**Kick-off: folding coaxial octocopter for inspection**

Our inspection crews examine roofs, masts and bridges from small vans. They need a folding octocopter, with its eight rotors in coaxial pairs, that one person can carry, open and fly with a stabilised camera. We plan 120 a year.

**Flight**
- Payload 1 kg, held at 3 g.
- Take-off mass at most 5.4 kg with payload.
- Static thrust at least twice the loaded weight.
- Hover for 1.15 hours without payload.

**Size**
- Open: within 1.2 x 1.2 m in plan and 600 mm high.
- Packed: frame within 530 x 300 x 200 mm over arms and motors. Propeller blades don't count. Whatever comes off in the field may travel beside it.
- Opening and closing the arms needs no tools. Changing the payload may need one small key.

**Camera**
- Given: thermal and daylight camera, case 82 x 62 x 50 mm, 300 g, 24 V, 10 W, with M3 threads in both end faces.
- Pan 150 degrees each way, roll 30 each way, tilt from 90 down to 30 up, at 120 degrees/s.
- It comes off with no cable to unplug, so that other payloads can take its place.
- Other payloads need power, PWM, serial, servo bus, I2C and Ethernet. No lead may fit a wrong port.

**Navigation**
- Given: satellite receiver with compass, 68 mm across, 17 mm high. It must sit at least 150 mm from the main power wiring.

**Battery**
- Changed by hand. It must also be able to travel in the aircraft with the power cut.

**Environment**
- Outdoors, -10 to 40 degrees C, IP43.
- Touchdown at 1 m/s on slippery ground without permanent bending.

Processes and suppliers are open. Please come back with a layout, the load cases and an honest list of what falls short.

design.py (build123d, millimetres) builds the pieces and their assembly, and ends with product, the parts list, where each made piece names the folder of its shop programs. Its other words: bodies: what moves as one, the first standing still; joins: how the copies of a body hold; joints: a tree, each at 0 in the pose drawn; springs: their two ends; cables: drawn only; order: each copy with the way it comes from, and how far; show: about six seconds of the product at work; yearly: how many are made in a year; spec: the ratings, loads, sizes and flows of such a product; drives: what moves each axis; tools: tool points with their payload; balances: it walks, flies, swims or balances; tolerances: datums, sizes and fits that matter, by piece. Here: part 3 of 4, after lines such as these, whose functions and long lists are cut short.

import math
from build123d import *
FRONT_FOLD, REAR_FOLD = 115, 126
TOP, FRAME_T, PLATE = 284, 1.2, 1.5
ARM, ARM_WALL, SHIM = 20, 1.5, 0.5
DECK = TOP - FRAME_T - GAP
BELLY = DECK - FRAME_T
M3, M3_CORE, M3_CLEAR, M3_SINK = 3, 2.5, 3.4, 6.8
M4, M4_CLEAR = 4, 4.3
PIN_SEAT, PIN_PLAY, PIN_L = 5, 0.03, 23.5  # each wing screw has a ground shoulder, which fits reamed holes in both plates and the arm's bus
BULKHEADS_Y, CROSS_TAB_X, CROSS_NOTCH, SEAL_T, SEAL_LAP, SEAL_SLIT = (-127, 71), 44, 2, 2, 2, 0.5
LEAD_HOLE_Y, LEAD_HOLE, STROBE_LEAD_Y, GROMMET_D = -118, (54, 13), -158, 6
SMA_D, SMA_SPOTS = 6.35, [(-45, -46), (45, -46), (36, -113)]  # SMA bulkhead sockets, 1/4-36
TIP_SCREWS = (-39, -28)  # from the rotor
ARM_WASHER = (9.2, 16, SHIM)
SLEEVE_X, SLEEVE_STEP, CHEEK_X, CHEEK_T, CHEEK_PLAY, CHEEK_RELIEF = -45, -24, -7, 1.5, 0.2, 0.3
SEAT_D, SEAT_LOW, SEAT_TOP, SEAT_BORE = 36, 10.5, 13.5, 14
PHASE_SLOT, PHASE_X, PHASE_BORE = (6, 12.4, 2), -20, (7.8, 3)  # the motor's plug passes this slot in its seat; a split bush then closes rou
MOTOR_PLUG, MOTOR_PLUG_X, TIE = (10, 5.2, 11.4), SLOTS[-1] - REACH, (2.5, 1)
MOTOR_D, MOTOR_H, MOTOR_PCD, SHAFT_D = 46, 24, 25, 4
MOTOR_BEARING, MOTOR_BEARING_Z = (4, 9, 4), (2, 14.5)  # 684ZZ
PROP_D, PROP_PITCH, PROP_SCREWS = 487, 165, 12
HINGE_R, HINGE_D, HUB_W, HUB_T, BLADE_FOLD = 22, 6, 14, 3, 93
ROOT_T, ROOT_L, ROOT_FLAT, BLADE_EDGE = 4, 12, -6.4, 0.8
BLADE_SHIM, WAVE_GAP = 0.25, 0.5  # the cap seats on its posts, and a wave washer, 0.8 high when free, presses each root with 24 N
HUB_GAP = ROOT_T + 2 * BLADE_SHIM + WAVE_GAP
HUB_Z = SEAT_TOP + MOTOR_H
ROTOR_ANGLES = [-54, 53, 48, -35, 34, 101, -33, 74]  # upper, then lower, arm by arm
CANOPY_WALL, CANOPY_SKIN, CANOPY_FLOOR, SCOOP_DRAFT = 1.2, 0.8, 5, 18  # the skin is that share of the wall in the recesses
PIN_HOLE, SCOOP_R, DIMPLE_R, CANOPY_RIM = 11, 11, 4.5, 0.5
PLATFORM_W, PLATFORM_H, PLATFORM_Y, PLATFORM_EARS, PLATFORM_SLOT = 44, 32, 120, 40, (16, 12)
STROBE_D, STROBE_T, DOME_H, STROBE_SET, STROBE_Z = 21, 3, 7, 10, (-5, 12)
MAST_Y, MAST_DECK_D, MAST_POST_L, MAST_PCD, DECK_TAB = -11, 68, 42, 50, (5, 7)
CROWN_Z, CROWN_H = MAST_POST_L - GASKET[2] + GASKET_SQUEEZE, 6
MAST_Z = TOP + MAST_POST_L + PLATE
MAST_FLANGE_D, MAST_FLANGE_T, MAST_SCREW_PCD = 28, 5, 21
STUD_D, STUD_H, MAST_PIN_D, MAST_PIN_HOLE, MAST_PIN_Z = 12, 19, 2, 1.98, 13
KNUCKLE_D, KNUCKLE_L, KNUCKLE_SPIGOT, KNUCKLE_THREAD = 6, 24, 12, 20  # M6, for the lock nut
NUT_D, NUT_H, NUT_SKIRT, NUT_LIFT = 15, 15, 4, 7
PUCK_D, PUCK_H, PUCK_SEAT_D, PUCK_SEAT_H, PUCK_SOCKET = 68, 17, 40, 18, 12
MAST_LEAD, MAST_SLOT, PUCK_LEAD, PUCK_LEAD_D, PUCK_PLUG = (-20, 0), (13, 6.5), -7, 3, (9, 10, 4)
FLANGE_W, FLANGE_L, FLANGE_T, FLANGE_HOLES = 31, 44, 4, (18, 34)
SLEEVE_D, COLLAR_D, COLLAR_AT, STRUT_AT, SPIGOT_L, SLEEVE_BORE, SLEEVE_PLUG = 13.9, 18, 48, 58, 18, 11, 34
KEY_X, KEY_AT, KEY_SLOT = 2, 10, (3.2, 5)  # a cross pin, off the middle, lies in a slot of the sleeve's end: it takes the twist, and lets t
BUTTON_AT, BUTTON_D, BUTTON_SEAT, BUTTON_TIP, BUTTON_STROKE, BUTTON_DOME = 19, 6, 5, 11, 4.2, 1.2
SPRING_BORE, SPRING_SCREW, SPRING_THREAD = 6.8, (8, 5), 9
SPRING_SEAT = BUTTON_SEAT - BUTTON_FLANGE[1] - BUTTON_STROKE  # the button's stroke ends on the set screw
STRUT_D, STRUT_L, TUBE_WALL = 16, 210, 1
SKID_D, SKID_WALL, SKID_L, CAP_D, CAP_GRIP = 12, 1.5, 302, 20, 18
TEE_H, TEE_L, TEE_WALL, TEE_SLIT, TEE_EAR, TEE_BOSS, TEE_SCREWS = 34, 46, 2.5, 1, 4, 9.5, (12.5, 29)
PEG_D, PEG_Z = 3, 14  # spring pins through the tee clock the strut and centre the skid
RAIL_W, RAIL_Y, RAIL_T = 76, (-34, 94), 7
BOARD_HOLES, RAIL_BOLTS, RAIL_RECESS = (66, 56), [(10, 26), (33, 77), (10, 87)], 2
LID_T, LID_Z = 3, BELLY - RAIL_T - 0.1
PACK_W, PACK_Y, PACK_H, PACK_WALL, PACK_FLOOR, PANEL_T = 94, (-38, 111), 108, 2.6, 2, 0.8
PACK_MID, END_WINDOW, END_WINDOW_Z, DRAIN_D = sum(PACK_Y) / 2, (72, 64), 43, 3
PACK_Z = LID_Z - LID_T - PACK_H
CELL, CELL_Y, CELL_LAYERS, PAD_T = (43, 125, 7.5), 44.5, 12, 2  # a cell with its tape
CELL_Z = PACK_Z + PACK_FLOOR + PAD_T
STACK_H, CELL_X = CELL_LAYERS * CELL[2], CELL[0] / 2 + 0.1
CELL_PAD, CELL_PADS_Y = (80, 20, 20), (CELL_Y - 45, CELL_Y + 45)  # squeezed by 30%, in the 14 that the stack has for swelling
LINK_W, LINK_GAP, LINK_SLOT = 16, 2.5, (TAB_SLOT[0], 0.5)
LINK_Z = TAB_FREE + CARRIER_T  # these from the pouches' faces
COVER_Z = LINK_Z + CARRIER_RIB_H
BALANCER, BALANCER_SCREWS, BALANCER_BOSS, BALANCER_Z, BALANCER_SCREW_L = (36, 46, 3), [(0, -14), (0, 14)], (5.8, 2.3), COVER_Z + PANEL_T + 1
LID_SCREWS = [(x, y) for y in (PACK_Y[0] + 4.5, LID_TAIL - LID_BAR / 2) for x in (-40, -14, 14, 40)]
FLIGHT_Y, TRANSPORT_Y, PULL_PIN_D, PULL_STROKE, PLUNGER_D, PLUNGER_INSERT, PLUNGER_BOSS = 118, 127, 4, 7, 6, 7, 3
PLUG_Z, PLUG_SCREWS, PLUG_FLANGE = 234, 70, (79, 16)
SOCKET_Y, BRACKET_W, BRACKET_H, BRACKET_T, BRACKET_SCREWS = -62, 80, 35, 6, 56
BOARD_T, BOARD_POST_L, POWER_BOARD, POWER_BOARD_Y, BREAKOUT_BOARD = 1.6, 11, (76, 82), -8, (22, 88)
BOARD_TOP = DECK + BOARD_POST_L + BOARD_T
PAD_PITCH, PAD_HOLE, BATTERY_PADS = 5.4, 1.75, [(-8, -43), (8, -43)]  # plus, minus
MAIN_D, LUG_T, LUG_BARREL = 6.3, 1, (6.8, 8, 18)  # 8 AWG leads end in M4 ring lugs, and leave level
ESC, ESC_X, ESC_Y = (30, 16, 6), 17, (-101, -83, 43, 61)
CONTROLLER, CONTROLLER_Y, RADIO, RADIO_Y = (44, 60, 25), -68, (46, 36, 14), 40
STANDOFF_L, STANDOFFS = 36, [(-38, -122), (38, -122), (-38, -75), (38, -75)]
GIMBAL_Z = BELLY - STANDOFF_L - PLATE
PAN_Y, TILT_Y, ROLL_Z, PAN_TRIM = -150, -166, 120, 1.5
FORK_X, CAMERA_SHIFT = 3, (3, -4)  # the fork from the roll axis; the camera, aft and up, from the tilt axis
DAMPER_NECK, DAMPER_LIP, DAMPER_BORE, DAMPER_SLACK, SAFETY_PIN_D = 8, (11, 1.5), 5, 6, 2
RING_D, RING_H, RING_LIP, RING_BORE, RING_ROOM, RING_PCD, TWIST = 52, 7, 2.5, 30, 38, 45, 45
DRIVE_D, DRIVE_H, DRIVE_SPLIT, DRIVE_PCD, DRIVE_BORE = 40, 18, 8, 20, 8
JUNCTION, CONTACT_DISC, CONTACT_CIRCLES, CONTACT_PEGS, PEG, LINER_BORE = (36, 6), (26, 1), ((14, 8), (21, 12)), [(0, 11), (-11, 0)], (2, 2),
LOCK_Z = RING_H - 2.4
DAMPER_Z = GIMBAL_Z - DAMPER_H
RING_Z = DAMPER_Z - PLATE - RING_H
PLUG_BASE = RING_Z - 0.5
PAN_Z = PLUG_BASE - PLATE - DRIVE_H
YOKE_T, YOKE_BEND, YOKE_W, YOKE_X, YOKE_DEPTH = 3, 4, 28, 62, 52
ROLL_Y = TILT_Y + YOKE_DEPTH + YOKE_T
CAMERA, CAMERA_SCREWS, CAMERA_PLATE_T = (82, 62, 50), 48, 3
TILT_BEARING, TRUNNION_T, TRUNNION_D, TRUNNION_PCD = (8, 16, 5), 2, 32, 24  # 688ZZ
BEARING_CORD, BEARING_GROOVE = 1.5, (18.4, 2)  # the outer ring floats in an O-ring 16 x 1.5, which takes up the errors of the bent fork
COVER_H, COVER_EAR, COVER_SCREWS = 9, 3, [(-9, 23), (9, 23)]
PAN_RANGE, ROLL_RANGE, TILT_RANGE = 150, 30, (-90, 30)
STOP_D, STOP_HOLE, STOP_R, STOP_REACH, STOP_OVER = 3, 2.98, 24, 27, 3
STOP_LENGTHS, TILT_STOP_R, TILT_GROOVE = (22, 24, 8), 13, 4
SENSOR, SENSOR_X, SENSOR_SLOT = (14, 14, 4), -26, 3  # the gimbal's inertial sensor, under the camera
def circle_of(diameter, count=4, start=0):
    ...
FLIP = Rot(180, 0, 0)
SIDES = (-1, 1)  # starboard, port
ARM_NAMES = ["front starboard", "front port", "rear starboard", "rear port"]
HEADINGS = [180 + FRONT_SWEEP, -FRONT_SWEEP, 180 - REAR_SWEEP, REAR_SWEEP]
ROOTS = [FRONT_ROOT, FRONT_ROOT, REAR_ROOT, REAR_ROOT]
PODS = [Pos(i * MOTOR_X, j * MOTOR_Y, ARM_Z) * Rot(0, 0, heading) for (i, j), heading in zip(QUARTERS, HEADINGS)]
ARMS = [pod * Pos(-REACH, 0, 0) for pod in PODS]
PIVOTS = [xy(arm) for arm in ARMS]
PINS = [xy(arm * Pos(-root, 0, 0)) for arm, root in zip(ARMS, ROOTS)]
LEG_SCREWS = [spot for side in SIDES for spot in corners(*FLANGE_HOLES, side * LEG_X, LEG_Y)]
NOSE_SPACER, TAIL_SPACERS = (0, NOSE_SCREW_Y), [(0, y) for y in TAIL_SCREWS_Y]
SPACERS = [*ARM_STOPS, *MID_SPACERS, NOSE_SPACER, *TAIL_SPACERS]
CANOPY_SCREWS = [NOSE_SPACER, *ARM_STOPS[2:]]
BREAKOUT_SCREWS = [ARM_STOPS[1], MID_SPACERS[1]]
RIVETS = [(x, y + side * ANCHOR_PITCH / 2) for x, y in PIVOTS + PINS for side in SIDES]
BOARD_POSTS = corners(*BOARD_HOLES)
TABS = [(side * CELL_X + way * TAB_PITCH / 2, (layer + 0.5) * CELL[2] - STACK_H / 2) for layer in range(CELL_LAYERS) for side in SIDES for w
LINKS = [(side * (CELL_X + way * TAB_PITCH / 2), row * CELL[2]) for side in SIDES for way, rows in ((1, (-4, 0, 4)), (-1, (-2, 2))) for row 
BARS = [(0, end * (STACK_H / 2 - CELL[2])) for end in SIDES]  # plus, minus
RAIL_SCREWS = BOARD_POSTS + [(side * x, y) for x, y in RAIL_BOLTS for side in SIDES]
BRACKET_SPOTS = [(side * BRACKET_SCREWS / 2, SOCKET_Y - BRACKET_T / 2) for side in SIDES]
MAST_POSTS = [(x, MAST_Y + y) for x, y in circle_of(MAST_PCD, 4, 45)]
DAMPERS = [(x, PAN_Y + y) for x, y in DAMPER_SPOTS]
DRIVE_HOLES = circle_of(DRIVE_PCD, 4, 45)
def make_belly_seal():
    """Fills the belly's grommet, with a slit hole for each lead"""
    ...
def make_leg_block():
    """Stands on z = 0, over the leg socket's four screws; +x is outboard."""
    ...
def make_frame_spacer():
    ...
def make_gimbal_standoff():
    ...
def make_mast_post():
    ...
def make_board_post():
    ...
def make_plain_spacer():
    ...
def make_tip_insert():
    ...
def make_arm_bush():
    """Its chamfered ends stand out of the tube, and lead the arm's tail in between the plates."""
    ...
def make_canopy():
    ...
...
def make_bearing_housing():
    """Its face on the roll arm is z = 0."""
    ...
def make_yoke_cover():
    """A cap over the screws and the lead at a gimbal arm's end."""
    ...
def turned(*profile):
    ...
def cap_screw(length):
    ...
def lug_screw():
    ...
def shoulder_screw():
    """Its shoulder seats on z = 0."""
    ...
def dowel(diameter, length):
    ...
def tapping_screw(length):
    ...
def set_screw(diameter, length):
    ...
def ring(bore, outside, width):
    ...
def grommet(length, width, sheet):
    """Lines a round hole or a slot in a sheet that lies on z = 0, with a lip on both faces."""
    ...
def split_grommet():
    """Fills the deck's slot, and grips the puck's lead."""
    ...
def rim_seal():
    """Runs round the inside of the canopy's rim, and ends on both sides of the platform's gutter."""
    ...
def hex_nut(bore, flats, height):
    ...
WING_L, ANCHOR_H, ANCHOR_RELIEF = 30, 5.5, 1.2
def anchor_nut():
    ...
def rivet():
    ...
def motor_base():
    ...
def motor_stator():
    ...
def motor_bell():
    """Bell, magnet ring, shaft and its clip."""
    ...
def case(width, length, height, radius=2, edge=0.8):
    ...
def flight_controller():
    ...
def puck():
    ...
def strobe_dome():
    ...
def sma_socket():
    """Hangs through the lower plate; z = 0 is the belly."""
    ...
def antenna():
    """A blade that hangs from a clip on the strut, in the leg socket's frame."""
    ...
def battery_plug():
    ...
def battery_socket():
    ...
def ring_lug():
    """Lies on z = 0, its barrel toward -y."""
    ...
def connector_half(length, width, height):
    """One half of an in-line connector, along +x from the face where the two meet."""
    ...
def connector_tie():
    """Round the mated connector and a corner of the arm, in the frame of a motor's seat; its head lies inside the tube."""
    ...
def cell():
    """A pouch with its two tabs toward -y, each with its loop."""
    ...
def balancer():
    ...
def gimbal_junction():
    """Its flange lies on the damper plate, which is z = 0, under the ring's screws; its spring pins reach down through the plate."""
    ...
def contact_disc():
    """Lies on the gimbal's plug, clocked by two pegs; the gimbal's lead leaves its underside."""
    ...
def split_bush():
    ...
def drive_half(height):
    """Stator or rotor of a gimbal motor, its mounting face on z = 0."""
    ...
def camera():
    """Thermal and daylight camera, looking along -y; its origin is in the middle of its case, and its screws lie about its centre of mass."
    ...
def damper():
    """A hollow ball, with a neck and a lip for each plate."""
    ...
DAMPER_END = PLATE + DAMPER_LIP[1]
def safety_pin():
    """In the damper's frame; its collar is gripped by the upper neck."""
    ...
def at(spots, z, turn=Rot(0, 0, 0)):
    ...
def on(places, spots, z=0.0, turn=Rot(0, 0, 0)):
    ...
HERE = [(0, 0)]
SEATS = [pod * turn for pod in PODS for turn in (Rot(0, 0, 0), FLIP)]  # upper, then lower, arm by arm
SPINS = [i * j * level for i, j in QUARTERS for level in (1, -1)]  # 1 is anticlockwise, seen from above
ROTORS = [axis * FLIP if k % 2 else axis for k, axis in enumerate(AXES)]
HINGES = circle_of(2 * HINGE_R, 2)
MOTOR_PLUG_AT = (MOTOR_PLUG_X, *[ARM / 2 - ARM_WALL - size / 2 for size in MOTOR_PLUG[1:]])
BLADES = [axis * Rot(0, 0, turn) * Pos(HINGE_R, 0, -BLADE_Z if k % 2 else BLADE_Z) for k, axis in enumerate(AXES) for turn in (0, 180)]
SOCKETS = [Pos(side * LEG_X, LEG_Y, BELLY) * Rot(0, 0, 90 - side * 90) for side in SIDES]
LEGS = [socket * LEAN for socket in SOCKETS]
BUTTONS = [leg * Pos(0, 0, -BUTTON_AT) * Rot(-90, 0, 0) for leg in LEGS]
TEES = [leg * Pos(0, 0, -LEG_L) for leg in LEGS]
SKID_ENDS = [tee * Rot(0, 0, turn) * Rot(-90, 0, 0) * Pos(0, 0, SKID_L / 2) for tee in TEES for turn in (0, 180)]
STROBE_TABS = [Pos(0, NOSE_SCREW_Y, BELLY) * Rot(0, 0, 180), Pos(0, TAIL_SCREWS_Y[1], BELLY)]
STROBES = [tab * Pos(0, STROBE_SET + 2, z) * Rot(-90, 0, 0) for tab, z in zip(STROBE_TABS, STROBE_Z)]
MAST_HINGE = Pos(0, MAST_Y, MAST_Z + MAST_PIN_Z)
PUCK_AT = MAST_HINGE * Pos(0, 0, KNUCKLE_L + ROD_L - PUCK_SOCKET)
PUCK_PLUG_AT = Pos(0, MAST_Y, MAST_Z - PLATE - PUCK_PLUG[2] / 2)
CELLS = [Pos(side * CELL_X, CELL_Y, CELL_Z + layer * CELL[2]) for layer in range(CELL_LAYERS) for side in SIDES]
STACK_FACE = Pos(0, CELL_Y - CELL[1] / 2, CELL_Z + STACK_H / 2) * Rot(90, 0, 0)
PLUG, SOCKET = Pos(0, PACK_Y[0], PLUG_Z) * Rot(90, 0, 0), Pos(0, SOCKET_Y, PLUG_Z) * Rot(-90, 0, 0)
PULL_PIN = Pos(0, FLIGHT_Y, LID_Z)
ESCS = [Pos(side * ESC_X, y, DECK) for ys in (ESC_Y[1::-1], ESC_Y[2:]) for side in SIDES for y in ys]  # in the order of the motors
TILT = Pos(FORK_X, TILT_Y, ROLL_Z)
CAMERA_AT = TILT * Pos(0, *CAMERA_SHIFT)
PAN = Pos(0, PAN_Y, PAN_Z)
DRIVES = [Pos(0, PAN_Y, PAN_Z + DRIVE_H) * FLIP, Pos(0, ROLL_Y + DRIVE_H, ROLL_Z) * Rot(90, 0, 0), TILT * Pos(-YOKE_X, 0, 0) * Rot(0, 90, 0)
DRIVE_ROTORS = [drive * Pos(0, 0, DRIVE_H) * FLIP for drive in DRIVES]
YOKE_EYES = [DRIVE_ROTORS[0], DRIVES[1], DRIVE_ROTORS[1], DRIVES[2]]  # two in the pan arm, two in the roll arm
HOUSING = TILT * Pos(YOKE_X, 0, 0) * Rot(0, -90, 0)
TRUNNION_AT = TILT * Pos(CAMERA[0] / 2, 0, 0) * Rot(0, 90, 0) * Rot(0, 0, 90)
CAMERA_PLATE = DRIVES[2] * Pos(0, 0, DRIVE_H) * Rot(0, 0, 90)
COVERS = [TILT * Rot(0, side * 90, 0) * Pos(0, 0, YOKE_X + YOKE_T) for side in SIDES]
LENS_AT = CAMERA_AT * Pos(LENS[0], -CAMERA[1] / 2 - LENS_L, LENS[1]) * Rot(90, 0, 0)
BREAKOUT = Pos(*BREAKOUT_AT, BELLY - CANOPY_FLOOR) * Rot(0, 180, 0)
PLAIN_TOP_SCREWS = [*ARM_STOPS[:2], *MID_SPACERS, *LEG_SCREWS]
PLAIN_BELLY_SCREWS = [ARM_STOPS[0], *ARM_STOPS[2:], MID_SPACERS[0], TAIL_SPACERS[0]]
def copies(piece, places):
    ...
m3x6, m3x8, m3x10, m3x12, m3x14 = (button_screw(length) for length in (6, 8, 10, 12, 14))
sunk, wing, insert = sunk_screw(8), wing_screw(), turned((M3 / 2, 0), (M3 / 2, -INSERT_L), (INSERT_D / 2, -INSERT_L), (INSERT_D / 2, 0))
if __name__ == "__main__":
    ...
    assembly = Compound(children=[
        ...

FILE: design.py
        *copies(make_leg_block(), on(SOCKETS, HERE, FRAME_T)),  # Leg block
        *copies(make_frame_spacer(), at(SPACERS, DECK)),  # Frame spacer
        *copies(m3x8, at(PLAIN_BELLY_SCREWS, BELLY, FLIP) + at(STANDOFFS + BRACKET_SPOTS, DECK) + at(PLAIN_TOP_SCREWS, TOP) + at(MAST_POSTS, TOP - FRAME_T, FLIP)),  # Frame screw, thread lock
        Pos(0, LEAD_HOLE_Y, BELLY) * grommet(*LEAD_HOLE, FRAME_T),  # Belly grommet-1
        Pos(0, LEAD_HOLE_Y, BELLY + (FRAME_T - SEAL_T) / 2) * make_belly_seal(),  # Belly seal-1
        Pos(0, STROBE_LEAD_Y, BELLY) * grommet(GROMMET_D, GROMMET_D, FRAME_T),  # Strobe grommet-1
        *copies(anchor_nut(), at(PIVOTS + PINS, BELLY)),  # Anchor nut
        *copies(rivet(), at(RIVETS, DECK)),  # Anchor rivet
        *copies(wing, at(PIVOTS, TOP, Rot(0, 0, 90))),  # Pivot screw
        *copies(wing, at(PINS, TOP)),  # Arm pin
        Pos(0, 0, TOP) * make_canopy(),  # Canopy-1
        Pos(0, 0, TOP) * rim_seal(),  # Canopy seal-1
        *copies(grommet(PIN_HOLE, PIN_HOLE, CANOPY_WALL), at(PINS, TOP + CANOPY_FLOOR)),  # Pin grommet
        Pos(0, MAST_Y, TOP + CROWN_Z) * make_mast_gasket(),  # Mast gasket-1
        *copies(make_plain_spacer(), at(CANOPY_SCREWS, TOP) + at(BREAKOUT_SCREWS, BELLY - CANOPY_FLOOR)),  # Plain spacer
        *copies(m3x14, at(CANOPY_SCREWS, TOP + CANOPY_FLOOR + CANOPY_WALL)),  # Canopy screw, nylon patch
        Pos(0, PLATFORM_Y, TOP) * make_accessory_platform(),  # Accessory platform-1
        *copies(m3x10, at(TAIL_SPACERS, TOP + 2) + on(STROBE_TABS, HERE, -2, FLIP)),  # Fitting screw, nylon patch
        STROBE_TABS[0] * make_front_strobe_holder(),  # Front strobe holder-1
        STROBE_TABS[1] * make_rear_strobe_holder(),  # Rear strobe holder-1
        *copies(turned((0, 0), (STROBE_D / 2, 0), (STROBE_D / 2, STROBE_T), (0, STROBE_T)), STROBES),  # Strobe
        *copies(strobe_dome(), on(STROBES, HERE, STROBE_T)),  # Strobe dome

        *copies(make_front_arm(), ARMS[:2]),  # Front arm
        *copies(make_rear_arm(), ARMS[2:]),  # Rear arm
        *copies(make_arm_bush(), [place * Pos(x, 0, 0) for place, root in zip(ARMS, ROOTS) for x in (0, -root)]),  # Arm bush
        *copies(ring(*ARM_WASHER), [place * Pos(0, 0, z) for place in ARMS for z in (ARM / 2, -ARM / 2 - SHIM)]),  # Arm washer
        *copies(make_tip_insert(), on(PODS, [(x, 0) for x in TIP_SCREWS])),  # Tip insert
        *copies(connector_half(*MOTOR_PLUG), [seat * Pos(*MOTOR_PLUG_AT) for seat in SEATS]),  # Motor plug
        *copies(connector_half(*MOTOR_PLUG), [seat * Pos(*MOTOR_PLUG_AT) * Rot(0, 0, 180) for seat in SEATS]),  # Motor socket
        *copies(connector_tie(), on(SEATS, [(MOTOR_PLUG_X, 0)])),  # Connector tie
        *copies(make_motor_mount(), SEATS),  # Motor mount
        *copies(make_phase_bush(), on(SEATS, [(PHASE_X, 0)], SEAT_LOW)),  # Phase cable bush
        *copies(m3x8, on(SEATS, [(x, 0) for x in TIP_SCREWS], ARM / 2 + CHEEK_T)),  # Mount screw, thread lock
        *copies(motor_base(), on(SEATS, HERE, SEAT_TOP)),  # Motor base
        *copies(motor_stator(), on(SEATS, HERE, SEAT_TOP)),  # Motor stator
        *copies(ring(*MOTOR_BEARING), [seat * Pos(0, 0, SEAT_TOP + z) for seat in SEATS for z in MOTOR_BEARING_Z]),  # Motor bearing
        *copies(motor_bell(), on(ROTORS, HERE, SEAT_TOP)),  # Motor rotor
        *copies(sunk, on(SEATS, circle_of(MOTOR_PCD), SEAT_LOW + 0.04, FLIP)),  # Motor screw, thread lock
        *copies(make_prop_bracket(), on(ROTORS, HERE, HUB_Z)),  # Propeller bracket
        *copies(make_prop_cap(), on(ROTORS, HERE, HUB_Z + HUB_T + HUB_GAP)),  # Propeller cap
        *copies(make_ccw_blade(), [place for k, place in enumerate(BLADES) if SPINS[k // 2] > 0]),  # Propeller blade CCW
        *copies(make_cw_blade(), [place for k, place in enumerate(BLADES) if SPINS[k // 2] < 0]),  # Propeller blade CW
        *copies(ring(HINGE_D + 0.2, 12, BLADE_SHIM), [rotor * Pos(x, y, HUB_Z + HUB_T + z) for rotor in ROTORS for z in (0, BLADE_SHIM + ROOT_T) for x, y in HINGES]),  # Blade washer
        *copies(ring(HINGE_D + 0.4, 12, WAVE_GAP), on(ROTORS, HINGES, HUB_Z + HUB_T + HUB_GAP - WAVE_GAP)),  # Wave washer
        *copies(cap_screw(8), on(ROTORS, HINGES, HUB_Z + HUB_T + HUB_GAP + PLATE)),  # Blade screw, thread lock
        *copies(cap_screw(14), on(ROTORS, circle_of(PROP_SCREWS, 2), HUB_Z + HUB_T + HUB_GAP + PLATE)),  # Hub screw, thread lock

        *copies(make_mast_post(), at(MAST_POSTS, TOP)),  # Mast post
        Pos(0, MAST_Y, MAST_Z - PLATE) * make_mast_deck(),  # Mast deck-1
        *copies(m3x6, at(MAST_POSTS, MAST_Z) + on([Pos(0, MAST_Y, MAST_Z - PLATE)], circle_of(MAST_SCREW_PCD, 2), 0, FLIP)),  # Mast screw, thread lock
        Pos(MAST_LEAD[0], MAST_Y, MAST_Z - PLATE) * Rot(0, 0, 90) * split_grommet(),  # Mast grommet-1
        PUCK_PLUG_AT * Rot(0, 0, 90) * connector_half(*PUCK_PLUG),  # GNSS plug-1
        PUCK_PLUG_AT * Rot(0, 0, -90) * connector_half(*PUCK_PLUG),  # GNSS socket-1
        Pos(0, MAST_Y, MAST_Z) * make_mast_base(),  # Mast base-1
        MAST_HINGE * Rot(0, 90, 0) * Pos(0, 0, -5) * dowel(MAST_PIN_D, 10),  # Mast pin-1
        MAST_HINGE * make_mast_knuckle(),  # Mast knuckle-1
        Pos(0, MAST_Y, MAST_Z + STUD_H - NUT_SKIRT) * make_mast_nut(),  # Mast lock nut-1
        MAST_HINGE * Pos(0, 0, KNUCKLE_L) * make_mast_rod(),  # Mast rod-1
        PUCK_AT * make_puck_seat(),  # Puck seat-1
        PUCK_AT * Pos(0, 0, PUCK_SEAT_H) * puck(),  # GNSS puck-1

        *copies(make_leg_socket(), SOCKETS),  # Leg socket
        *copies(tube(PEG_D, 20, 0.6), on(LEGS, [(KEY_X, -10)], -KEY_AT, Rot(-90, 0, 0))),  # Socket pin
        *copies(m3x12, at(LEG_SCREWS, BELLY - FLANGE_T, FLIP)),  # Socket screw, thread lock
        *copies(make_leg_sleeve(), LEGS),  # Leg sleeve
        *copies(make_leg_button(), on(BUTTONS, HERE, BUTTON_SEAT)),  # Leg button
        *copies(make_button_spring(), on(BUTTONS, HERE, SPRING_SEAT)),  # Button spring
        *copies(set_screw(*SPRING_SCREW), on(BUTTONS, HERE, SPRING_SEAT - SPRING_SCREW[1], FLIP)),  # Spring screw, thread lock
        *copies(make_strut(), on(LEGS, HERE, -STRUT_AT - STRUT_L)),  # Strut
        *copies(make_tee(), TEES),  # Tee
        *copies(tapping_screw(13), on(TEES, [(TEE_EAR, side * TEE_SCREWS[0]) for side in SIDES], TEE_SCREWS[1], Rot(0, 90, 0))),  # Tee screw
        *copies(tube(PEG_D, 20, 0.6), on(TEES, [(-10, 0)], PEG_Z, Rot(0, 90, 0))),  # Strut pin
        *copies(tube(PEG_D, 16, 0.6), on(TEES, [(-8, 0)], 0, Rot(0, 90, 0))),  # Skid pin
        *copies(make_skid(), on(SKID_ENDS[::2], HERE, -SKID_L)),  # Skid
        *copies(make_skid_cap(), SKID_ENDS),  # Skid cap
        *copies(antenna(), SOCKETS),  # Antenna

        Pos(0, 0, BELLY - RAIL_T) * make_battery_rail(),  # Battery rail-1
        *copies(m3x12, at(RAIL_SCREWS, BELLY - RAIL_T + RAIL_RECESS, FLIP)),  # Rail screw, thread lock
        *copies(hex_nut(M3, 5.5, 4), at(RAIL_SCREWS[4:], DECK)),  # Rail nut
        Pos(0, SOCKET_Y, BELLY) * Rot(90, 0, 0) * make_socket_bracket(),  # Socket bracket-1
        SOCKET * battery_socket(),  # Battery socket-1
        *copies(shoulder_screw(), on([SOCKET], circle_of(PLUG_SCREWS, 2))),  # Shoulder screw, thread lock
        Pos(0, 0, PACK_Z) * make_battery_cage(),  # Battery cage-1
        *copies(make_side_panel(), [Location(Plane.YZ) * Pos(PACK_MID, PACK_Z + PACK_H / 2, side * (PACK_W / 2 - PACK_WALL - PANEL_T / 2) - PANEL_T / 2) for side in SIDES]),  # Side panel
        *copies(make_end_panel(), [Pos(0, y, PACK_Z + END_WINDOW_Z) * Rot(90, 0, 0) for y in (PACK_Y[0], PACK_Y[1] + PANEL_T)]),  # End panel
        Pos(0, CELL_Y, PACK_Z + PACK_FLOOR) * make_floor_pad(),  # Floor pad-1
        Pos(0, PACK_Y[1] - PACK_WALL, CELL_Z + STACK_H / 2) * Rot(90, 0, 0) * make_end_pad(),  # End pad-1
        *copies(cell(), CELLS),  # Cell
        STACK_FACE * make_tab_carrier(),  # Tab carrier-1
        *copies(make_cell_link(), on([STACK_FACE], LINKS, LINK_Z)),  # Cell link
        *copies(make_terminal_bar(), on([STACK_FACE], BARS, LINK_Z)),  # Terminal bar
        *copies(make_cell_pad(), at([(0, y) for y in CELL_PADS_Y], LID_Z - LID_T - CELL_PAD[2])),  # Cell pad
        STACK_FACE * Pos(0, 0, COVER_Z) * make_link_cover(),  # Link cover-1
        STACK_FACE * Pos(0, 0, BALANCER_Z) * balancer(),  # Balancer-1
        *copies(tapping_screw(BALANCER_SCREW_L), on([STACK_FACE], BALANCER_SCREWS, BALANCER_Z + BALANCER[2])),  # Balancer screw
        PLUG * battery_plug(),  # Battery plug-1
        *copies(insert, at(LID_SCREWS, LID_Z - LID_T) + on([PLUG], circle_of(PLUG_SCREWS, 2))),  # Cage insert
        *copies(m3x8, on([PLUG], circle_of(PLUG_SCREWS, 2), 3)),  # Plug screw, thread lock
        Pos(0, 0, LID_Z) * make_battery_lid(),  # Battery lid-1
        *copies(sunk, at(LID_SCREWS, LID_Z - 0.04)),  # Lid screw, thread lock
        PULL_PIN * Pos(0, 0, PLUNGER_BOSS) * turned((PLUNGER_D / 2, 0), (PLUNGER_D / 2, -6), (PLUNGER_INSERT / 2, -6), (PLUNGER_INSERT / 2, 0)),  # Plunger insert-1
        PULL_PIN * turned((PULL_PIN_D / 2 + 0.03, -15), (5, -15), (5, -LID_T), (3, -LID_T), (3, 3), (PULL_PIN_D / 2 + 0.03, 3)),  # Plunger body-1
        PULL_PIN * turned((0, -23), (6, -23), (6, -19), (4, -15), (PULL_PIN_D / 2, -15), (PULL_PIN_D / 2, 8.5), (PULL_PIN_D / 2 - 0.5, 9), (0, 9)),  # Plunger pin-1

        *copies(make_board_post(), at(BOARD_POSTS, DECK)),  # Board post
        Pos(0, 0, DECK + BOARD_POST_L) * make_power_board(),  # Power board-1
        *copies(m3x6, at(BOARD_POSTS, BOARD_TOP)),  # Board screw, thread lock
        *copies(ring_lug(), at(BATTERY_PADS, BOARD_TOP)),  # Ring lug
        *copies(lug_screw(), at(BATTERY_PADS, BOARD_TOP + LUG_T)),  # Lug screw
        *copies(ring(M4_CLEAR, 9, 1), at(BATTERY_PADS, BOARD_TOP - BOARD_T, FLIP)),  # Lug washer
        *copies(hex_nut(M4, 7, 5), at(BATTERY_PADS, BOARD_TOP - BOARD_T - 1, FLIP)),  # Lug nut
        BREAKOUT * make_breakout_board(),  # Breakout board-1
        *copies(m3x14, at(BREAKOUT_SCREWS, BELLY - CANOPY_FLOOR - BOARD_T, FLIP)),  # Breakout screw, thread lock
        *copies(case(*ESC), ESCS),  # Speed controller
        Pos(0, CONTROLLER_Y, TOP) * make_controller_pad(),  # Controller pad-1
        Pos(0, CONTROLLER_Y, TOP + PAD_T) * flight_controller(),  # Flight controller-1
        Pos(0, RADIO_Y, TOP) * case(*RADIO),  # Radio-1
        *copies(sma_socket(), at(SMA_SPOTS, BELLY)),  # SMA socket
        *copies(hex_nut(SMA_D, 8, 2), at(SMA_SPOTS, DECK)),  # SMA nut

        *copies(make_gimbal_standoff(), at(STANDOFFS, BELLY - STANDOFF_L)),  # Gimbal standoff
        Pos(0, 0, GIMBAL_Z) * make_gimbal_plate(),  # Gimbal plate-1
        *copies(damper(), at(DAMPERS, DAMPER_Z)),  # Damper
        *copies(safety_pin(), at(DAMPERS, DAMPER_Z)),  # Safety pin
        *copies(ring(SAFETY_PIN_D, 10, 1.2), at(DAMPERS, DAMPER_Z - DAMPER_END - DAMPER_SLACK, FLIP)),  # Safety pin retainer
        Pos(0, PAN_Y, RING_Z + RING_H) * make_damper_plate(),  # Damper plate-1
        *copies(m3x6, at(STANDOFFS, GIMBAL_Z, FLIP)),  # Plate screw, thread lock
        *copies(m3x8, on([Pos(0, PAN_Y, 0)], circle_of(RING_PCD, 4, 45), DAMPER_Z + PLATE)),  # Ring screw, thread lock
        Pos(0, PAN_Y, DAMPER_Z) * gimbal_junction(),  # Gimbal junction-1
        Pos(0, PAN_Y, RING_Z) * make_gimbal_ring(),  # Gimbal ring-1
        Pos(RING_D / 2, PAN_Y, RING_Z + LOCK_Z) * Rot(0, 90, 0) * set_screw(M3, 10),  # Ring lock screw, nylon patch-1
        Pos(0, PAN_Y, PLUG_BASE) * make_gimbal_plug(),  # Gimbal plug-1
        Pos(0, PAN_Y, PLUG_BASE + PLUG_H) * contact_disc(),  # Gimbal contact disc-1
        PAN * Pos(0, 0, DRIVE_H) * make_pan_stop(),  # Pan stop-1
        PAN * Pos(0, 0, DRIVE_H) * ring(LINER_BORE, DRIVE_BORE - 0.05, RING_H + PLATE),  # Plug cable bush-1
        CAMERA_PLATE * split_bush(),  # Camera cable bush-1
        *copies(ring(LINER_BORE, DRIVE_BORE - 0.05, YOKE_T), on(YOKE_EYES, HERE, 0, FLIP)),  # Yoke cable bush
        *copies(drive_half(DRIVE_SPLIT), DRIVES),  # Gimbal stator
        *copies(drive_half(DRIVE_H - DRIVE_SPLIT - 0.3), DRIVE_ROTORS),  # Gimbal rotor
        PAN * make_pan_arm(),  # Pan arm-1
        PAN * STOP_SEATS[0] * dowel(STOP_D, STOP_LENGTHS[0]),  # Pan dowel-1
        PAN * STOP_SEATS[1] * dowel(STOP_D, STOP_LENGTHS[1]),  # Roll dowel-1
        TILT * make_roll_arm(),  # Roll arm-1
        *copies(m3x8, on([DRIVES[0], *YOKE_EYES, HOUSING], DRIVE_HOLES, -YOKE_T, FLIP)),  # Gimbal screw, thread lock
        CAMERA_PLATE * make_camera_plate(),  # Camera plate-1
        *copies(sunk, on([CAMERA_PLATE], DRIVE_HOLES, CAMERA_PLATE_T - 0.04)),  # Camera plate screw, thread lock
        CAMERA_AT * camera(),  # Camera-1
        LENS_AT * ring(25, 30, 2),  # Lens ring-1
        LENS_AT * turned((0, 0), (12.5, 0), (12.5, 0.6), (7, 1.3), (0, 1.6)),  # Lens-1
        *copies(m3x8, on([CAMERA_PLATE], circle_of(CAMERA_SCREWS, 2), 0, FLIP) + on([TRUNNION_AT], circle_of(TRUNNION_PCD, 2), TRUNNION_T)),  # Camera screw, thread lock
        TRUNNION_AT * make_trunnion(),  # Trunnion-1
        TRUNNION_AT * Pos(0, TILT_STOP_R, 0) * dowel(STOP_D, STOP_LENGTHS[2]),  # Tilt dowel-1
        CAMERA_AT * Pos(SENSOR_X, -CAMERA_SHIFT[0], -CAMERA[2] / 2) * FLIP * case(*SENSOR),  # Gimbal sensor-1
        HOUSING * make_bearing_housing(),  # Bearing housing-1
        HOUSING * Pos(0, 0, BEARING_Z) * Torus((TILT_BEARING[1] + BEARING_CORD) / 2, BEARING_CORD / 2),  # Bearing O-ring-1
        HOUSING * Pos(0, 0, HOUSING_L - TILT_BEARING[2]) * ring(11, TILT_BEARING[1], TILT_BEARING[2]),  # Tilt bearing outer ring-1
        HOUSING * Pos(0, 0, HOUSING_L - TILT_BEARING[2]) * ring(TILT_BEARING[0], 10.6, TILT_BEARING[2]),  # Tilt bearing inner ring-1
        *copies(make_yoke_cover(), COVERS),  # Yoke cover

        *copies(m3x6, on(COVERS, COVER_SCREWS, COVER_EAR)),  # Cover screw, thread lock
        Pos(0, ROLL_Y + DRIVE_H + YOKE_T, ROLL_Z + 30) * Rot(-90, 0, 0) * case(YOKE_W, 30, 9, 3),  # Gimbal controller-1
    ])


# ---------------------------------------------------------------- The product
def n(name, first=1, last=None):
    """The names of a piece's copies, from first to last."""
    return [f"{name}-{k}" for k in range(first, (last or first) + 1)]


def share(name, k, each):
    """The copies that belong to the k-th arm, rotor or leg."""
    return n(name, k * each + 1, (k + 1) * each)


def point(place, x=0.0, y=0.0, z=0.0):
    return [round(v, 3) for v in (place * Pos(x, y, z)).position]


def way(place, x=0.0, y=0.0, z=1.0):
    return [round(v, 5) for v in (place * Pos(x, y, z)).position - place.position]


X, Y, Z = [1, 0, 0], [0, 1, 0], [0, 0, 1]
STARBOARD, FORWARD, BELOW = [-1, 0, 0], [0, -1, 0], [0, 0, -1]
ARM_BODIES = [f"{name} arm" for name in ARM_NAMES]
PIN_BODIES = [f"{name} pin" for name in ARM_NAMES]
ROTOR_BODIES = [f"{name} {level} rotor" for name in ARM_NAMES for level in ("upper", "lower")]
BLADE_BODIES = [f"{rotor[:-6]} blade {k}" for rotor in ROTOR_BODIES for k in (1, 2)]
LEG_BODIES = ["starboard leg", "port leg"]
TUBES = n("Front arm", 1, 2) + n("Rear arm", 1, 2)
CONDUCTORS = n("Cell link", 1, len(LINKS)) + n("Terminal bar", 1, 2)
BLADE_COPIES = [f"Propeller blade {'CCW' if SPINS[k // 2] > 0 else 'CW'}-{2 * SPINS[:k // 2].count(SPINS[k // 2]) + k % 2 + 1}" for k in range(16)]
LOCKED, PATCHED = ", thread lock", ", nylon patch"
MOTOR = "brushless outrunner motor 4008, 330 rpm/V, 24 V 400 W, sensorless, with two 684ZZ ball bearings"
GIMBAL_MOTOR = "brushless gimbal motor 3508, 12 V, hollow shaft, with magnetic encoder and ball bearings"
CONNECTOR = "blind-mate battery connector, 4 power pins of 75 A, one with a leading anti-spark resistor, and 24 signal pins"
MOTOR_CONNECTOR = "keyed three-pole connector MR30, 30 A"
SAFETY_PIN = "nylon anti-drop pin for ball dampers, with push-on retainer"
GNSS_CONNECTOR = "latching in-line connector, 6 poles"
LOCK_CONTACTS = "contact set for a twist lock, 20 gold-plated spring pins of 2 A"
PLUNGER = "indexing plunger M6 with 4 mm pin, return spring and knob"
ALLOY, STRONG, SHEET, ANODISED = "aluminium 6061-T6", "aluminium 7075-T6", "aluminium 5052-H32", "#1b1c20 anodised"
BLACK, LIME = "#18181b plastic", "#b8f018 plastic"


def made(material, finish, *names, **more):
    return {name: {"folder": name.lower().replace(" ", "_"), "material": material, "finish": finish, **more} for name in names}


def standard(size, *names, finish="#26272b zinc flake"):
    return {name: {"bought": size, "finish": finish} for name in names}


def bought(what, material, finish, grams, **more):
    return {"bought": what, "material": material, "finish": finish, "grams": grams, **more}


def thread(diameter, pitch, start, end, male=False):
    return {"male": male, "d": diameter, "pitch": pitch, "from": list(start), "to": list(end)}


def tapped(spots, start, end):
    return [thread(M3, 0.5, (x, y, start), (x, y, end)) for x, y in spots]


PIECES = {
    **made(STRONG, ANODISED, "Lower plate", "Upper plate", "Gimbal plate", "Damper plate", "Propeller bracket", "Propeller cap", "Leg sleeve", "Strut", "Skid"),
    **made(ALLOY, ANODISED, "Front arm", "Rear arm", "Mast rod", "Frame spacer", "Leg block", "Gimbal standoff", "Mast post", "Board post", "Plain spacer", "Tip insert", "Arm bush",
           "Motor mount", "Socket bracket", "Mast deck", "Mast base", "Leg socket", "Gimbal ring", "Gimbal plug", "Camera plate", "Trunnion",
           "Bearing housing", "Pan stop"),
    **made(STRONG, ANODISED, "Mast knuckle", threads=[thread(KNUCKLE_D, 1, (0, 0, KNUCKLE_L), (0, 0, KNUCKLE_L - KNUCKLE_THREAD), True)]),
    **made(ALLOY, ANODISED, "Mast lock nut", threads=[thread(KNUCKLE_D, 1, (0, 0, NUT_SKIRT), (0, 0, NUT_H))]),
    **made(SHEET, ANODISED, "Pan arm", "Roll arm"),
    **made("phenolic laminate", BLACK, "Front web", "Rear web", "Cross web", "Side panel", "End panel", "Link cover"),
    **made("copper", "copper", "Cell link", "Terminal bar"),
    **made("ASA", LIME, "Canopy"),
    **made("PA12", LIME, "Battery cage"),
    **made("PA12", BLACK, "Accessory platform", "Front strobe holder", "Rear strobe holder", "Tab carrier", "Tee", "Yoke cover", "Puck seat", "Phase cable bush"),
    **made("PA6-GF30", "#1d1f2b plastic", "Propeller blade CCW", "Propeller blade CW"),
    **made("acetal (POM)", BLACK, "Battery rail", "Battery lid"),
    **made("stainless steel 303", "stainless steel", "Leg button"),
    **made("stainless steel 304", "stainless steel", "Button spring"),
    **made("rubber EPDM", "black rubber", "Skid cap"),
    **made("foam", "dark grey foam", "Cell pad", "Floor pad", "End pad", "Controller pad", "Mast gasket", "Port seal", "Belly seal"),
    **made("FR4", "green plastic", "Power board", "Breakout board"),
    **standard("ISO7380 M3x6", "Mast screw" + LOCKED, "Board screw" + LOCKED, "Plate screw" + LOCKED, "Cover screw" + LOCKED),
    **standard("ISO7380 M3x8", "Frame screw" + LOCKED, "Mount screw" + LOCKED, "Plug screw" + LOCKED, "Ring screw" + LOCKED, "Gimbal screw" + LOCKED, "Camera screw" + LOCKED),
    **standard("ISO7380 M3x10", "Fitting screw" + PATCHED),
    **standard("ISO7380 M3x12", "Rail screw" + LOCKED, "Socket screw" + LOCKED),
    **standard("ISO7380 M3x14", "Canopy screw" + PATCHED, "Breakout screw" + LOCKED),
    **standard("ISO10642 M3x8", "Motor screw" + LOCKED, "Lid screw" + LOCKED, "Camera plate screw" + LOCKED),
    **standard("ISO4762 M3x8", "Blade screw" + LOCKED, finish="stainless steel"),
    **standard("ISO4762 M3x14", "Hub screw" + LOCKED),
    **standard("ISO4026 M8x5", "Spring screw" + LOCKED),
    **standard("ISO7380 M4x10", "Lug screw", finish="zinc steel"),
    **standard("ISO10511 M4", "Lug nut", finish="zinc steel"),
    **standard("ISO4026 M3x10", "Ring lock screw" + PATCHED),
    **standard("TAPPING 2.9x13", "Tee screw"),
    **standard(f"TAPPING 2.9x{BALANCER_SCREW_L}", "Balancer screw"),
    **standard("ISO10511 M3", "Rail nut", finish="zinc steel"),
    **standard("ISO2338 2x10", "Mast pin", finish="stainless steel"),
    **{f"{axis} dowel": {"bought": f"ISO2338 {STOP_D}x{length}", "finish": "stainless steel"} for axis, length in zip(("Pan", "Roll", "Tilt"), STOP_LENGTHS)},
    **standard("ORING 16x1.5", "Bearing O-ring", finish="black rubber"),
    **standard("INSERT M3x4", "Cage insert", finish="brass"),
    **standard("INSERT M6x6", "Plunger insert", finish="brass"),
    **standard("BEARING 688", "Tilt bearing outer ring", "Tilt bearing inner ring", finish="steel"),
    **{name: bought("wing screw M4 with collar, ground shoulder 5 f8 x 23.5 and cone point, stainless", "stainless steel 304", "stainless steel", 8,
                    threads=[thread(M4, 0.7, (0, 0, -PIN_L), (0, 0, -WING_L), True)])
       for name in ("Pivot screw", "Arm pin")},
    "Anchor nut": bought("floating two-lug anchor nut M4, counterbored, with nylon insert, plated steel", "steel C45", "zinc steel", 1.2, threads=[thread(M4, 0.7, (0, 0, -ANCHOR_RELIEF), (0, 0, -ANCHOR_H))]),
    "Shoulder screw" + LOCKED: bought("shoulder screw 4 x 4, M3 x 5, stainless", "stainless steel 303", "stainless steel", 1.4, threads=[thread(M3, 0.5, (0, 0, 0), (0, 0, -5), True)]),
    "Anchor rivet": bought("solid countersunk rivet 2 x 5, ISO 1051, stainless", "stainless steel 304", "stainless steel", 0.15, set=True),
    **{name: bought("slotted spring pin 3 x 20, ISO 8752, stainless", "stainless spring steel 301", "stainless steel", 0.7) for name in ("Strut pin", "Socket pin")},
    "Skid pin": bought("slotted spring pin 3 x 16, ISO 8752, stainless", "stainless spring steel 301", "stainless steel", 0.6),
    "Arm washer": bought("self-adhesive polyester shim washer 9.2 x 16 x 0.5", "PET", BLACK, 0.1),
    "Blade washer": bought("nylon shim washer 6.2 x 12 x 0.25", "PA6", BLACK, 0.02),
    "Wave washer": bought("wave spring washer 6.4 x 12 x 0.15, three waves, 0.8 high when free, stainless", "stainless spring steel 301", "stainless steel", 0.1),
    "Lug washer": bought("conical spring washer DIN 6796, 4.3 x 9 x 1", "spring steel", "zinc steel", 0.4),
    "Ring lug": bought("crimp ring lug M4 for 8 AWG, tinned copper", "copper", "tin", 2.5),
    "Motor plug": bought(MOTOR_CONNECTOR, "PA6", BLACK, 0.9),
    "Motor socket": bought(MOTOR_CONNECTOR, "PA6", BLACK, 1.1),
    "Connector tie": bought("cable tie 2.5 x 100, weatherproof", "PA6", BLACK, 0.15, flexible=True),
    **{name: bought(GNSS_CONNECTOR, "PA6", BLACK, 0.5) for name in ("GNSS plug", "GNSS socket")},
    "Motor base": bought(MOTOR, ALLOY, ANODISED, 9, threads=tapped(circle_of(MOTOR_PCD), 0, 6)),
    "Motor stator": bought(MOTOR, "copper", "copper", 37),
    "Motor bearing": bought(MOTOR, "bearing steel 100Cr6", "steel", 1),
    "Motor rotor": bought(MOTOR, ALLOY, ANODISED, 24, threads=tapped(circle_of(PROP_SCREWS, 2), MOTOR_H, MOTOR_H - 5)),
    "Speed controller": bought("brushless speed controller, 6S 26 V 20 A, 30 A peak, potted", "FR4", BLACK, 7),
    "Flight controller": bought("flight controller on carrier board, 5 V 4 W, with two power inputs, three inertial sensors and barometer", ALLOY, "orange paint", 62),
    "Radio": bought("telemetry and 5.8 GHz video radio, 5 V 5 W", ALLOY, "dark grey paint", 35),
    "GNSS puck": bought("GNSS receiver and compass, 5 V 0.5 W", "ABS", "#1a1c3a plastic", 36),
    "Antenna": bought("blade antenna with tube clip and SMA lead", "ABS", BLACK, 18),
    "SMA socket": bought("SMA bulkhead socket with pigtail", "brass C360", "gold", 3, threads=[thread(SMA_D, 0.706, (0, 0, 0), (0, 0, 6), True)]),
    "SMA nut": bought("SMA nut 1/4-36", "brass C360", "gold", 0.4, threads=[thread(SMA_D, 0.706, (0, 0, 0), (0, 0, 2))]),
    "Strobe": bought("LED strobe, 5 V 1 W, white at the nose and green at the tail", ALLOY, "aluminium", 4),
    "Strobe dome": bought("LED strobe, 5 V 1 W, white at the nose and green at the tail", "PC", "clear", 1),
    "Cell": bought("lithium polymer pouch cell 3.7 V 6 Ah, 22.2 Wh", "aluminium 5052-H32", "aluminium", 82),
    "Balancer": bought("6S balancing and protection board for two strings, with 125 A fuse, current shunt, SMBus fuel gauge and NTC thermistor", "FR4", "green plastic", 12),
    "Battery plug": bought(CONNECTOR + ", plug", "PA6", "#f0b020 plastic", 20),
    "Battery socket": bought(CONNECTOR + ", socket", "PA6", "#f0b020 plastic", 22),
    "Plunger body": bought(PLUNGER, "stainless steel 303", "stainless steel", 5, threads=[thread(PLUNGER_D, 1, (0, 0, -LID_T), (0, 0, 3), True)]),
    "Plunger pin": bought(PLUNGER, "stainless steel 303", "blackened steel", 4),
    "Damper": bought("hollow ball damper 14 x 12 for holes of 8, 2.5 N/mm", "silicone", "black rubber", 1),
    "Safety pin": bought(SAFETY_PIN, "PA6", BLACK, 0.3),
    "Safety pin retainer": bought(SAFETY_PIN, "PA6", BLACK, 0.1),
    "Gimbal stator": bought(GIMBAL_MOTOR, ALLOY, ANODISED, 42, threads=tapped(DRIVE_HOLES, 0, 6)),
    "Gimbal rotor": bought(GIMBAL_MOTOR, ALLOY, ANODISED, 28, threads=tapped(DRIVE_HOLES, 0, 6)),
    "Gimbal junction": bought(LOCK_CONTACTS + ", junction box with keyed power, serial and HDMI sockets, 24 V 2 A", ALLOY, ANODISED, 9),
    "Gimbal contact disc": bought(LOCK_CONTACTS + ", target disc with lead", "FR4", "gold", 1.2),
    "Mast grommet": bought("split oval cable grommet 13 x 6.5 with a bore of 3, for 1.5 mm sheet", "rubber EPDM", "black rubber", 0.3),
    "Canopy seal": bought("self-adhesive closed-cell foam tape 3 x 3, cut to length", "foam", "dark grey foam", 1),
    "Pin grommet": bought("sealing grommet 9 x 11, for 1.2 mm sheet", "silicone", "clear", 0.15),
    "Strobe grommet": bought("cable grommet 4 x 6, for 1.2 mm sheet", "rubber EPDM", "black rubber", 0.1),
    "Belly grommet": bought("edge grommet strip for 1.2 mm sheet, cut to length", "rubber EPDM", "black rubber", 0.5),
    "Plug cable bush": bought("nylon cable bush 6 x 8 x 8.5", "PA6", BLACK, 0.2),
    "Camera cable bush": bought("split nylon cable bush 6 x 8 x 3", "PA6", BLACK, 0.1),
    "Yoke cable bush": bought("nylon cable bush 6 x 8 x 3", "PA6", BLACK, 0.1),
    "Gimbal controller": bought("three-axis gimbal controller with motor drivers, 24 V 10 W", "ABS", BLACK, 14),
    "Gimbal sensor": bought("inertial sensor module for the gimbal controller, 5 V 0.1 W, potted", "ABS", BLACK, 1.5),
    "Camera": bought("thermal and daylight inspection camera, 24 V 10 W", ALLOY, ANODISED, 300,
                     threads=[thread(M3, 0.5, *[(side * (CAMERA[0] / 2 - depth), y - CAMERA_SHIFT[0], -CAMERA_SHIFT[1]) for depth in (0, 7)])
                              for side, pitch in ((-1, CAMERA_SCREWS), (1, TRUNNION_PCD)) for y in (-pitch / 2, pitch / 2)]),
    "Lens ring": bought("thermal and daylight inspection camera, 24 V 10 W", ALLOY, "aluminium", 1),
    "Lens": bought("thermal and daylight inspection camera, 24 V 10 W", "glass", "#101830 plastic", 3),
}


def conductor_at(x, z):
    """The link or bar that a tab at that place in the stack's face is welded to."""
    links = [copy for copy, (u, v) in zip(CONDUCTORS, LINKS) if abs(x - u) < LINK_W / 2 and abs(z - v) < 2 * CELL[2]]
    return links[0] if links else CONDUCTORS[len(LINKS) + (z > 0)]


def motor_parts(k):
    return n("Motor base", k + 1) + n("Motor stator", k + 1) + share("Motor bearing", k, 2)


BODIES = {
    "frame": ["Lower plate-1"],
    **{ARM_BODIES[k]: [TUBES[k], *share("Arm bush", k, 2), *share("Arm washer", k, 2), *share("Tip insert", k, 2), *share("Motor mount", k, 2), *share("Mount screw" + LOCKED, k, 4),
                       *share("Phase cable bush", k, 2), *share("Motor plug", k, 2), *share("Motor socket", k, 2), *share("Connector tie", k, 2), *share("Motor screw" + LOCKED, k, 8),
                       *motor_parts(2 * k), *motor_parts(2 * k + 1)] for k in range(4)},
    **{PIN_BODIES[k]: n("Arm pin", k + 1) for k in range(4)},
    **{ROTOR_BODIES[k]: [*n("Motor rotor", k + 1), *n("Propeller bracket", k + 1), *n("Propeller cap", k + 1), *share("Blade washer", k, 4), *share("Blade screw" + LOCKED, k, 2),
                         *share("Wave washer", k, 2), *share("Hub screw" + LOCKED, k, 2)] for k in range(8)},
    **{body: [copy] for body, copy in zip(BLADE_BODIES, BLADE_COPIES)},
    **{LEG_BODIES[k]: [*(f"{name}-{k + 1}" for name in ("Leg sleeve", "Spring screw" + LOCKED, "Strut", "Tee", "Strut pin", "Skid", "Skid pin", "Antenna")),
                       *share("Tee screw", k, 2), *share("Skid cap", k, 2)] for k in range(2)},
    **{f"{LEG_BODIES[k]} button": n("Leg button", k + 1) + n("Button spring", k + 1) for k in range(2)},
    "mast": ["Mast knuckle-1", "Mast rod-1", "Puck seat-1", "GNSS puck-1"],
    "mast nut": ["Mast lock nut-1"],
    "battery": ["Battery cage-1", *n("Side panel", 1, 2), *n("End panel", 1, 2), *n("Cell", 1, 2 * CELL_LAYERS), *n("Cell pad", 1, 2), "Floor pad-1", "End pad-1", "Tab carrier-1", *CONDUCTORS,
                "Link cover-1", "Balancer-1", *n("Balancer screw", 1, 2),
                "Battery plug-1", *n("Cage insert", 1, 10), *n("Plug screw" + LOCKED, 1, 2), "Battery lid-1", *n("Lid screw" + LOCKED, 1, 8), "Plunger insert-1", "Plunger body-1"],
    "battery pin": ["Plunger pin-1"],
    "pan": ["Gimbal rotor-1", "Pan arm-1", "Pan dowel-1", "Roll dowel-1", *n("Yoke cable bush", 1, 2), "Gimbal stator-2", "Gimbal controller-1", *n("Gimbal screw" + LOCKED, 5, 12)],
    "roll": ["Gimbal rotor-2", "Roll arm-1", "Gimbal stator-3", "Bearing housing-1", "Bearing O-ring-1", "Tilt bearing outer ring-1", *n("Yoke cover", 1, 2), *n("Cover screw" + LOCKED, 1, 4),
             *n("Yoke cable bush", 3, 4), *n("Gimbal screw" + LOCKED, 13, 24)],
    "tilt": ["Gimbal rotor-3", "Camera plate-1", "Camera cable bush-1", *n("Camera plate screw" + LOCKED, 1, 4), "Camera-1", "Lens ring-1", "Lens-1", *n("Camera screw" + LOCKED, 1, 4), "Trunnion-1",
             "Tilt dowel-1", "Gimbal sensor-1", "Tilt bearing inner ring-1"],
}

# Glue is epoxy in the tubes, at the webs, panels, strobes and bushes; under the cells, pads, washers, puck, radio, connectors and controllers it is adhesive tape, which comes off for service
# The brass inserts are knurled and set with heat
JOINS = [
    *[[copy, TUBES[k], "glue"] for k in range(4) for name in ("Arm bush", "Arm washer", "Tip insert") for copy in share(name, k, 2)],
    *[[f"Connector tie-{k + 1}", other, "tie"] for k in range(8) for other in (TUBES[k // 2], f"Motor socket-{k + 1}")],
    *[[copy, "Lower plate-1", "glue"] for copy in n("Cross web", 1, 2)], *[[copy, web, "glue"] for copy, web in zip(n("Port seal", 1, 4), n("Front web", 1, 2) + n("Rear web", 1, 2))],
    ["Belly seal-1", "Belly grommet-1", "glue"], ["Canopy seal-1", "Upper plate-1", "glue"], ["GNSS plug-1", "Mast deck-1", "glue"],
    *[[f"Front web-{k}", other, "glue"] for k in (1, 2) for other in ("Lower plate-1", f"Leg block-{k}", f"Frame spacer-{k}", f"Frame spacer-{k + 4}")],
    *[[f"Rear web-{k}", other, "glue"] for k in (1, 2) for other in ("Lower plate-1", f"Leg block-{k}", f"Frame spacer-{k + 2}")],
    *[[copy, "Canopy-1", "glue"] for copy in n("Plain spacer", 1, 3) + n("Mast gasket")], *[[copy, "Canopy-1", "snap"] for copy in n("Pin grommet", 1, 4)],
    *[[f"Phase cable bush-{k}", f"Motor mount-{k}", "glue"] for k in range(1, 9)],
    *[[copy, other, "stake"] for k in range(8) for copy in share("Anchor rivet", k, 2) for other in ("Lower plate-1", f"Anchor nut-{k + 1}")],
    ["Strobe-1", "Front strobe holder-1", "glue"], ["Strobe-2", "Rear strobe holder-1", "glue"], *[[f"Strobe dome-{k}", f"Strobe-{k}", "glue"] for k in (1, 2)],
    ["Belly grommet-1", "Lower plate-1", "snap"], ["Strobe grommet-1", "Lower plate-1", "snap"], ["Mast grommet-1", "Mast deck-1", "snap"],
    ["Mast pin-1", "Mast base-1", "press"], ["Mast knuckle-1", "Mast rod-1", "glue"], ["Mast rod-1", "Puck seat-1", "glue"], ["Puck seat-1", "GNSS puck-1", "glue"],
    *[[f"Leg sleeve-{k}", f"Strut-{k}", "glue"] for k in (1, 2)],
    *[[f"Antenna-{k}", f"Strut-{k}", "snap"] for k in (1, 2)],
    *[[f"Tee-{k}", f"Strut-{k}", "clamp"] for k in (1, 2)],
    *[[f"{name} pin-{k}", f"{name}-{k}", "press"] for k in (1, 2) for name in ("Strut", "Skid")], *[[f"Socket pin-{k}", f"Leg socket-{k}", "press"] for k in (1, 2)],
    *[[copy, f"Skid-{k + 1}", "press"] for k in range(2) for copy in share("Skid cap", k, 2)],
    *[[copy, "Battery cage-1", "glue"] for copy in n("Side panel", 1, 2) + n("End panel", 1, 2) + ["Floor pad-1", "End pad-1"]],
    *[[copy, "Floor pad-1", "glue"] for copy in n("Cell", 1, 2)],
    *[[f"Cell-{k + 2}", f"Cell-{k}", "glue"] for k in range(1, 2 * CELL_LAYERS - 1)],
    *[[copy, f"Cell-{2 * CELL_LAYERS}", "glue"] for copy in n("Cell pad", 1, 2)],
    *[[copy, "Tab carrier-1", "glue"] for copy in share("Cell", CELL_LAYERS // 2, 2) + CONDUCTORS + ["Link cover-1"]],
    *[[f"Cell-{k // 2 + 1}", conductor_at(*spot), "weld"] for k, spot in enumerate(TABS)],
    *[[copy, "Battery cage-1", "press"] for copy in n("Cage insert", 1, 10)], ["Plunger insert-1", "Battery lid-1", "press"],
    *[[copy, "Lower plate-1", "glue"] for copy in n("Speed controller", 1, 8)],
    ["Controller pad-1", "Upper plate-1", "glue"], ["Flight controller-1", "Controller pad-1", "glue"], ["Radio-1", "Upper plate-1", "glue"],
    ["Gimbal controller-1", "Pan arm-1", "glue"], ["Gimbal sensor-1", "Camera-1", "glue"],
    ["Pan dowel-1", "Pan arm-1", "press"], ["Roll dowel-1", "Pan arm-1", "press"], ["Tilt dowel-1", "Trunnion-1", "press"],
    *[[copy, yoke_arm, "glue"] for k, yoke_arm in enumerate(("Pan arm-1", "Roll arm-1")) for copy in share("Yoke cable bush", k, 2)],
    *[[copy, plate, "snap"] for copy in n("Damper", 1, 4) for plate in ("Gimbal plate-1", "Damper plate-1")],
    *[[f"{name}-{k}", f"Safety pin-{k}", "press"] for k in range(1, 5) for name in ("Damper", "Safety pin retainer")],
    ["Gimbal contact disc-1", "Gimbal plug-1", "glue"], ["Plug cable bush-1", "Gimbal plug-1", "glue"], ["Camera cable bush-1", "Camera plate-1", "glue"],
    ["Tilt bearing outer ring-1", "Bearing O-ring-1", "press"], ["Tilt bearing inner ring-1", "Trunnion-1", "press"],
]

PIN_TURNS = 44 * 360
NUT_TURNS = NUT_LIFT * 360
FOLDS = [-FRONT_FOLD, FRONT_FOLD, REAR_FOLD, -REAR_FOLD]  # about z: front arms go aft, rear arms forward


def stowed(k, bearing):
    """Joint values that fold both propellers of arm k, so that all four blades point to that bearing from the arm's own line."""
    values = {}
    for rotor in (2 * k, 2 * k + 1):
        turn = (HEADINGS[k] + bearing - 90 - ROTOR_ANGLES[rotor] + 180) % 360 - 180
        values |= {ROTOR_BODIES[rotor]: turn * SPINS[rotor], BLADE_BODIES[2 * rotor]: 90, BLADE_BODIES[2 * rotor + 1]: -90}
    return values


def before_folding(k):
    """Blades are folded and the pin comes out; the front arms fold first."""
    turn = math.copysign(1, FOLDS[k])
    if k < 2:
        return {**stowed(k + 2, 0), **stowed(k, -90 * turn), PIN_BODIES[k]: PIN_TURNS}
    return {**stowed(k, -90 * turn), **stowed(k - 2, 20 * turn), PIN_BODIES[k - 2]: PIN_TURNS, ARM_BODIES[k - 2]: FOLDS[k - 2], PIN_BODIES[k]: PIN_TURNS}


def joint(kind, moves, base, where, axis, span=None, **more):
    return {"name": moves, "type": kind, "on": base, "moves": moves, "at": where, "axis": axis, **({"range": span} if span else {}), **more}


# An open arm is locked by its pin; the washers that the pivot screw clamps hold it when it is folded. The battery's pin has a second hole, for transport with the plug parted
JOINTS = [
    *[joint("screw", PIN_BODIES[k], "frame", [*PINS[k], TOP], Z, [0, PIN_TURNS], pitch=0.7, comes_out=True) for k in range(4)],
    *[joint("hinge", ARM_BODIES[k], "frame", point(ARMS[k]), Z, sorted([0, FOLDS[k]]), after=before_folding(k), holds_by=[f"Arm washer-{2 * k + 1}", "Upper plate-1"]) for k in range(4)],
    *[joint("hinge", ROTOR_BODIES[k], ARM_BODIES[k // 2], point(ROTORS[k], z=HUB_Z), [0, 0, SPINS[k]]) for k in range(8)],
    *[joint("hinge", BLADE_BODIES[k], ROTOR_BODIES[k // 2], point(BLADES[k]), Z, [-BLADE_FOLD, BLADE_FOLD], holds_by=[f"Blade washer-{4 * (k // 2) + k % 2 + 3}", BLADE_COPIES[k]]) for k in range(16)],
    joint("hinge", "mast", "frame", point(MAST_HINGE), X, [0, 90], after={"mast nut": NUT_TURNS}, holds_by=["Mast lock nut-1", "Mast base-1"]),
    joint("screw", "mast nut", "mast", point(MAST_HINGE), Z, [0, NUT_TURNS], pitch=1),
    joint("slide", "battery", "frame", [0, 0, LID_Z], Y, [0, 140], after={"battery pin": PULL_STROKE}, comes_out=True, holds_by=["Plunger pin-1", "Lower plate-1"]),
    joint("slide", "battery pin", "battery", point(PULL_PIN), BELOW, [0, PULL_STROKE], holds_by=["Plunger pin-1", "Plunger body-1"]),
    *[joint("slide", LEG_BODIES[k], "frame", point(LEGS[k], z=-BUTTON_AT), way(LEGS[k], z=-1), [0, 28], after={f"{LEG_BODIES[k]} button": BUTTON_STROKE}, comes_out=True, lifted=True,
            holds_by=[f"Leg button-{k + 1}", f"Leg socket-{k + 1}"]) for k in range(2)],
    *[joint("slide", f"{LEG_BODIES[k]} button", LEG_BODIES[k], point(BUTTONS[k]), way(BUTTONS[k], z=-1), [0, BUTTON_STROKE]) for k in range(2)],
    joint("hinge", "pan", "frame", [0, PAN_Y, PAN_Z], Z, [-PAN_RANGE, PAN_RANGE]),
    joint("hinge", "roll", "pan", [0, ROLL_Y, ROLL_Z], Y, [-ROLL_RANGE, ROLL_RANGE]),
    joint("hinge", "tilt", "roll", point(TILT), STARBOARD, list(TILT_RANGE)),
]


def put(names, direction=None, travel=30, **more):
    return {"put": names, **({"from": direction, "travel": travel} if direction else {}), **more}


def one_by_one(names, direction, travel=30):
    return [put([name], direction, travel) for name in names]


def group(name, steps, direction, travel, **more):
    return [{"group": name, "steps": steps}, put([f"@{name}"], direction, travel, **more)]


def arm_steps(k):
    """Each motor's plug goes through its seat and past the tip inserts, and is drawn out at the arm's last slot; there it is mated, laid back in and tied."""
    outward = way(ARMS[k], 1, 0, 0)
    steps = [put([TUBES[k]]), put(share("Arm bush", k, 2) + share("Tip insert", k, 2), BELOW, 25), put(n("Arm washer", 2 * k + 1), Z, 10), put(n("Arm washer", 2 * k + 2), BELOW, 10)]
    for seat, out, back in ((2 * k, Z, BELOW), (2 * k + 1, BELOW, Z)):
        steps += group(f"motor {seat + 1}", [put(n("Motor mount", seat + 1)), put(n("Phase cable bush", seat + 1), out, 5), put(motor_parts(seat) + n("Motor rotor", seat + 1), out),
                                             put(share("Motor screw" + LOCKED, seat, 4), back, 25)], out, 30)
        steps += [put(share("Mount screw" + LOCKED, seat, 2), out),
                  put(n("Motor socket", seat + 1) + n("Motor plug", seat + 1), path=[way(SEATS[seat], 0, 0.8 - MOTOR_PLUG_AT[1], 0), way(SEATS[seat], z=20)])]
    steps += [put([tie], in_place="tied") for tie in share("Connector tie", k, 2)]
    return [*group(ARM_BODIES[k], steps, outward, 130), put(n("Pivot screw", k + 1), Z, 40)]


def propeller_steps(k):
    """The blades are weighed and paired within 0.02 g, and each propeller is balanced on a mandrel before it goes on."""
    out, washers = BELOW if k % 2 else Z, share("Blade washer", k, 4)
    steps = [put(n("Propeller bracket", k + 1)), put(washers[:2], out, 10), put(BLADE_COPIES[2 * k:2 * k + 2], out, 15), put(washers[2:], out, 10), put(share("Wave washer", k, 2), out, 10),
             put(n("Propeller cap", k + 1), out, 10), put(share("Blade screw" + LOCKED, k, 2), out, 15)]
    return [*group(f"propeller {k + 1}", steps, out, 15), put(share("Hub screw" + LOCKED, k, 2), out, 20)]
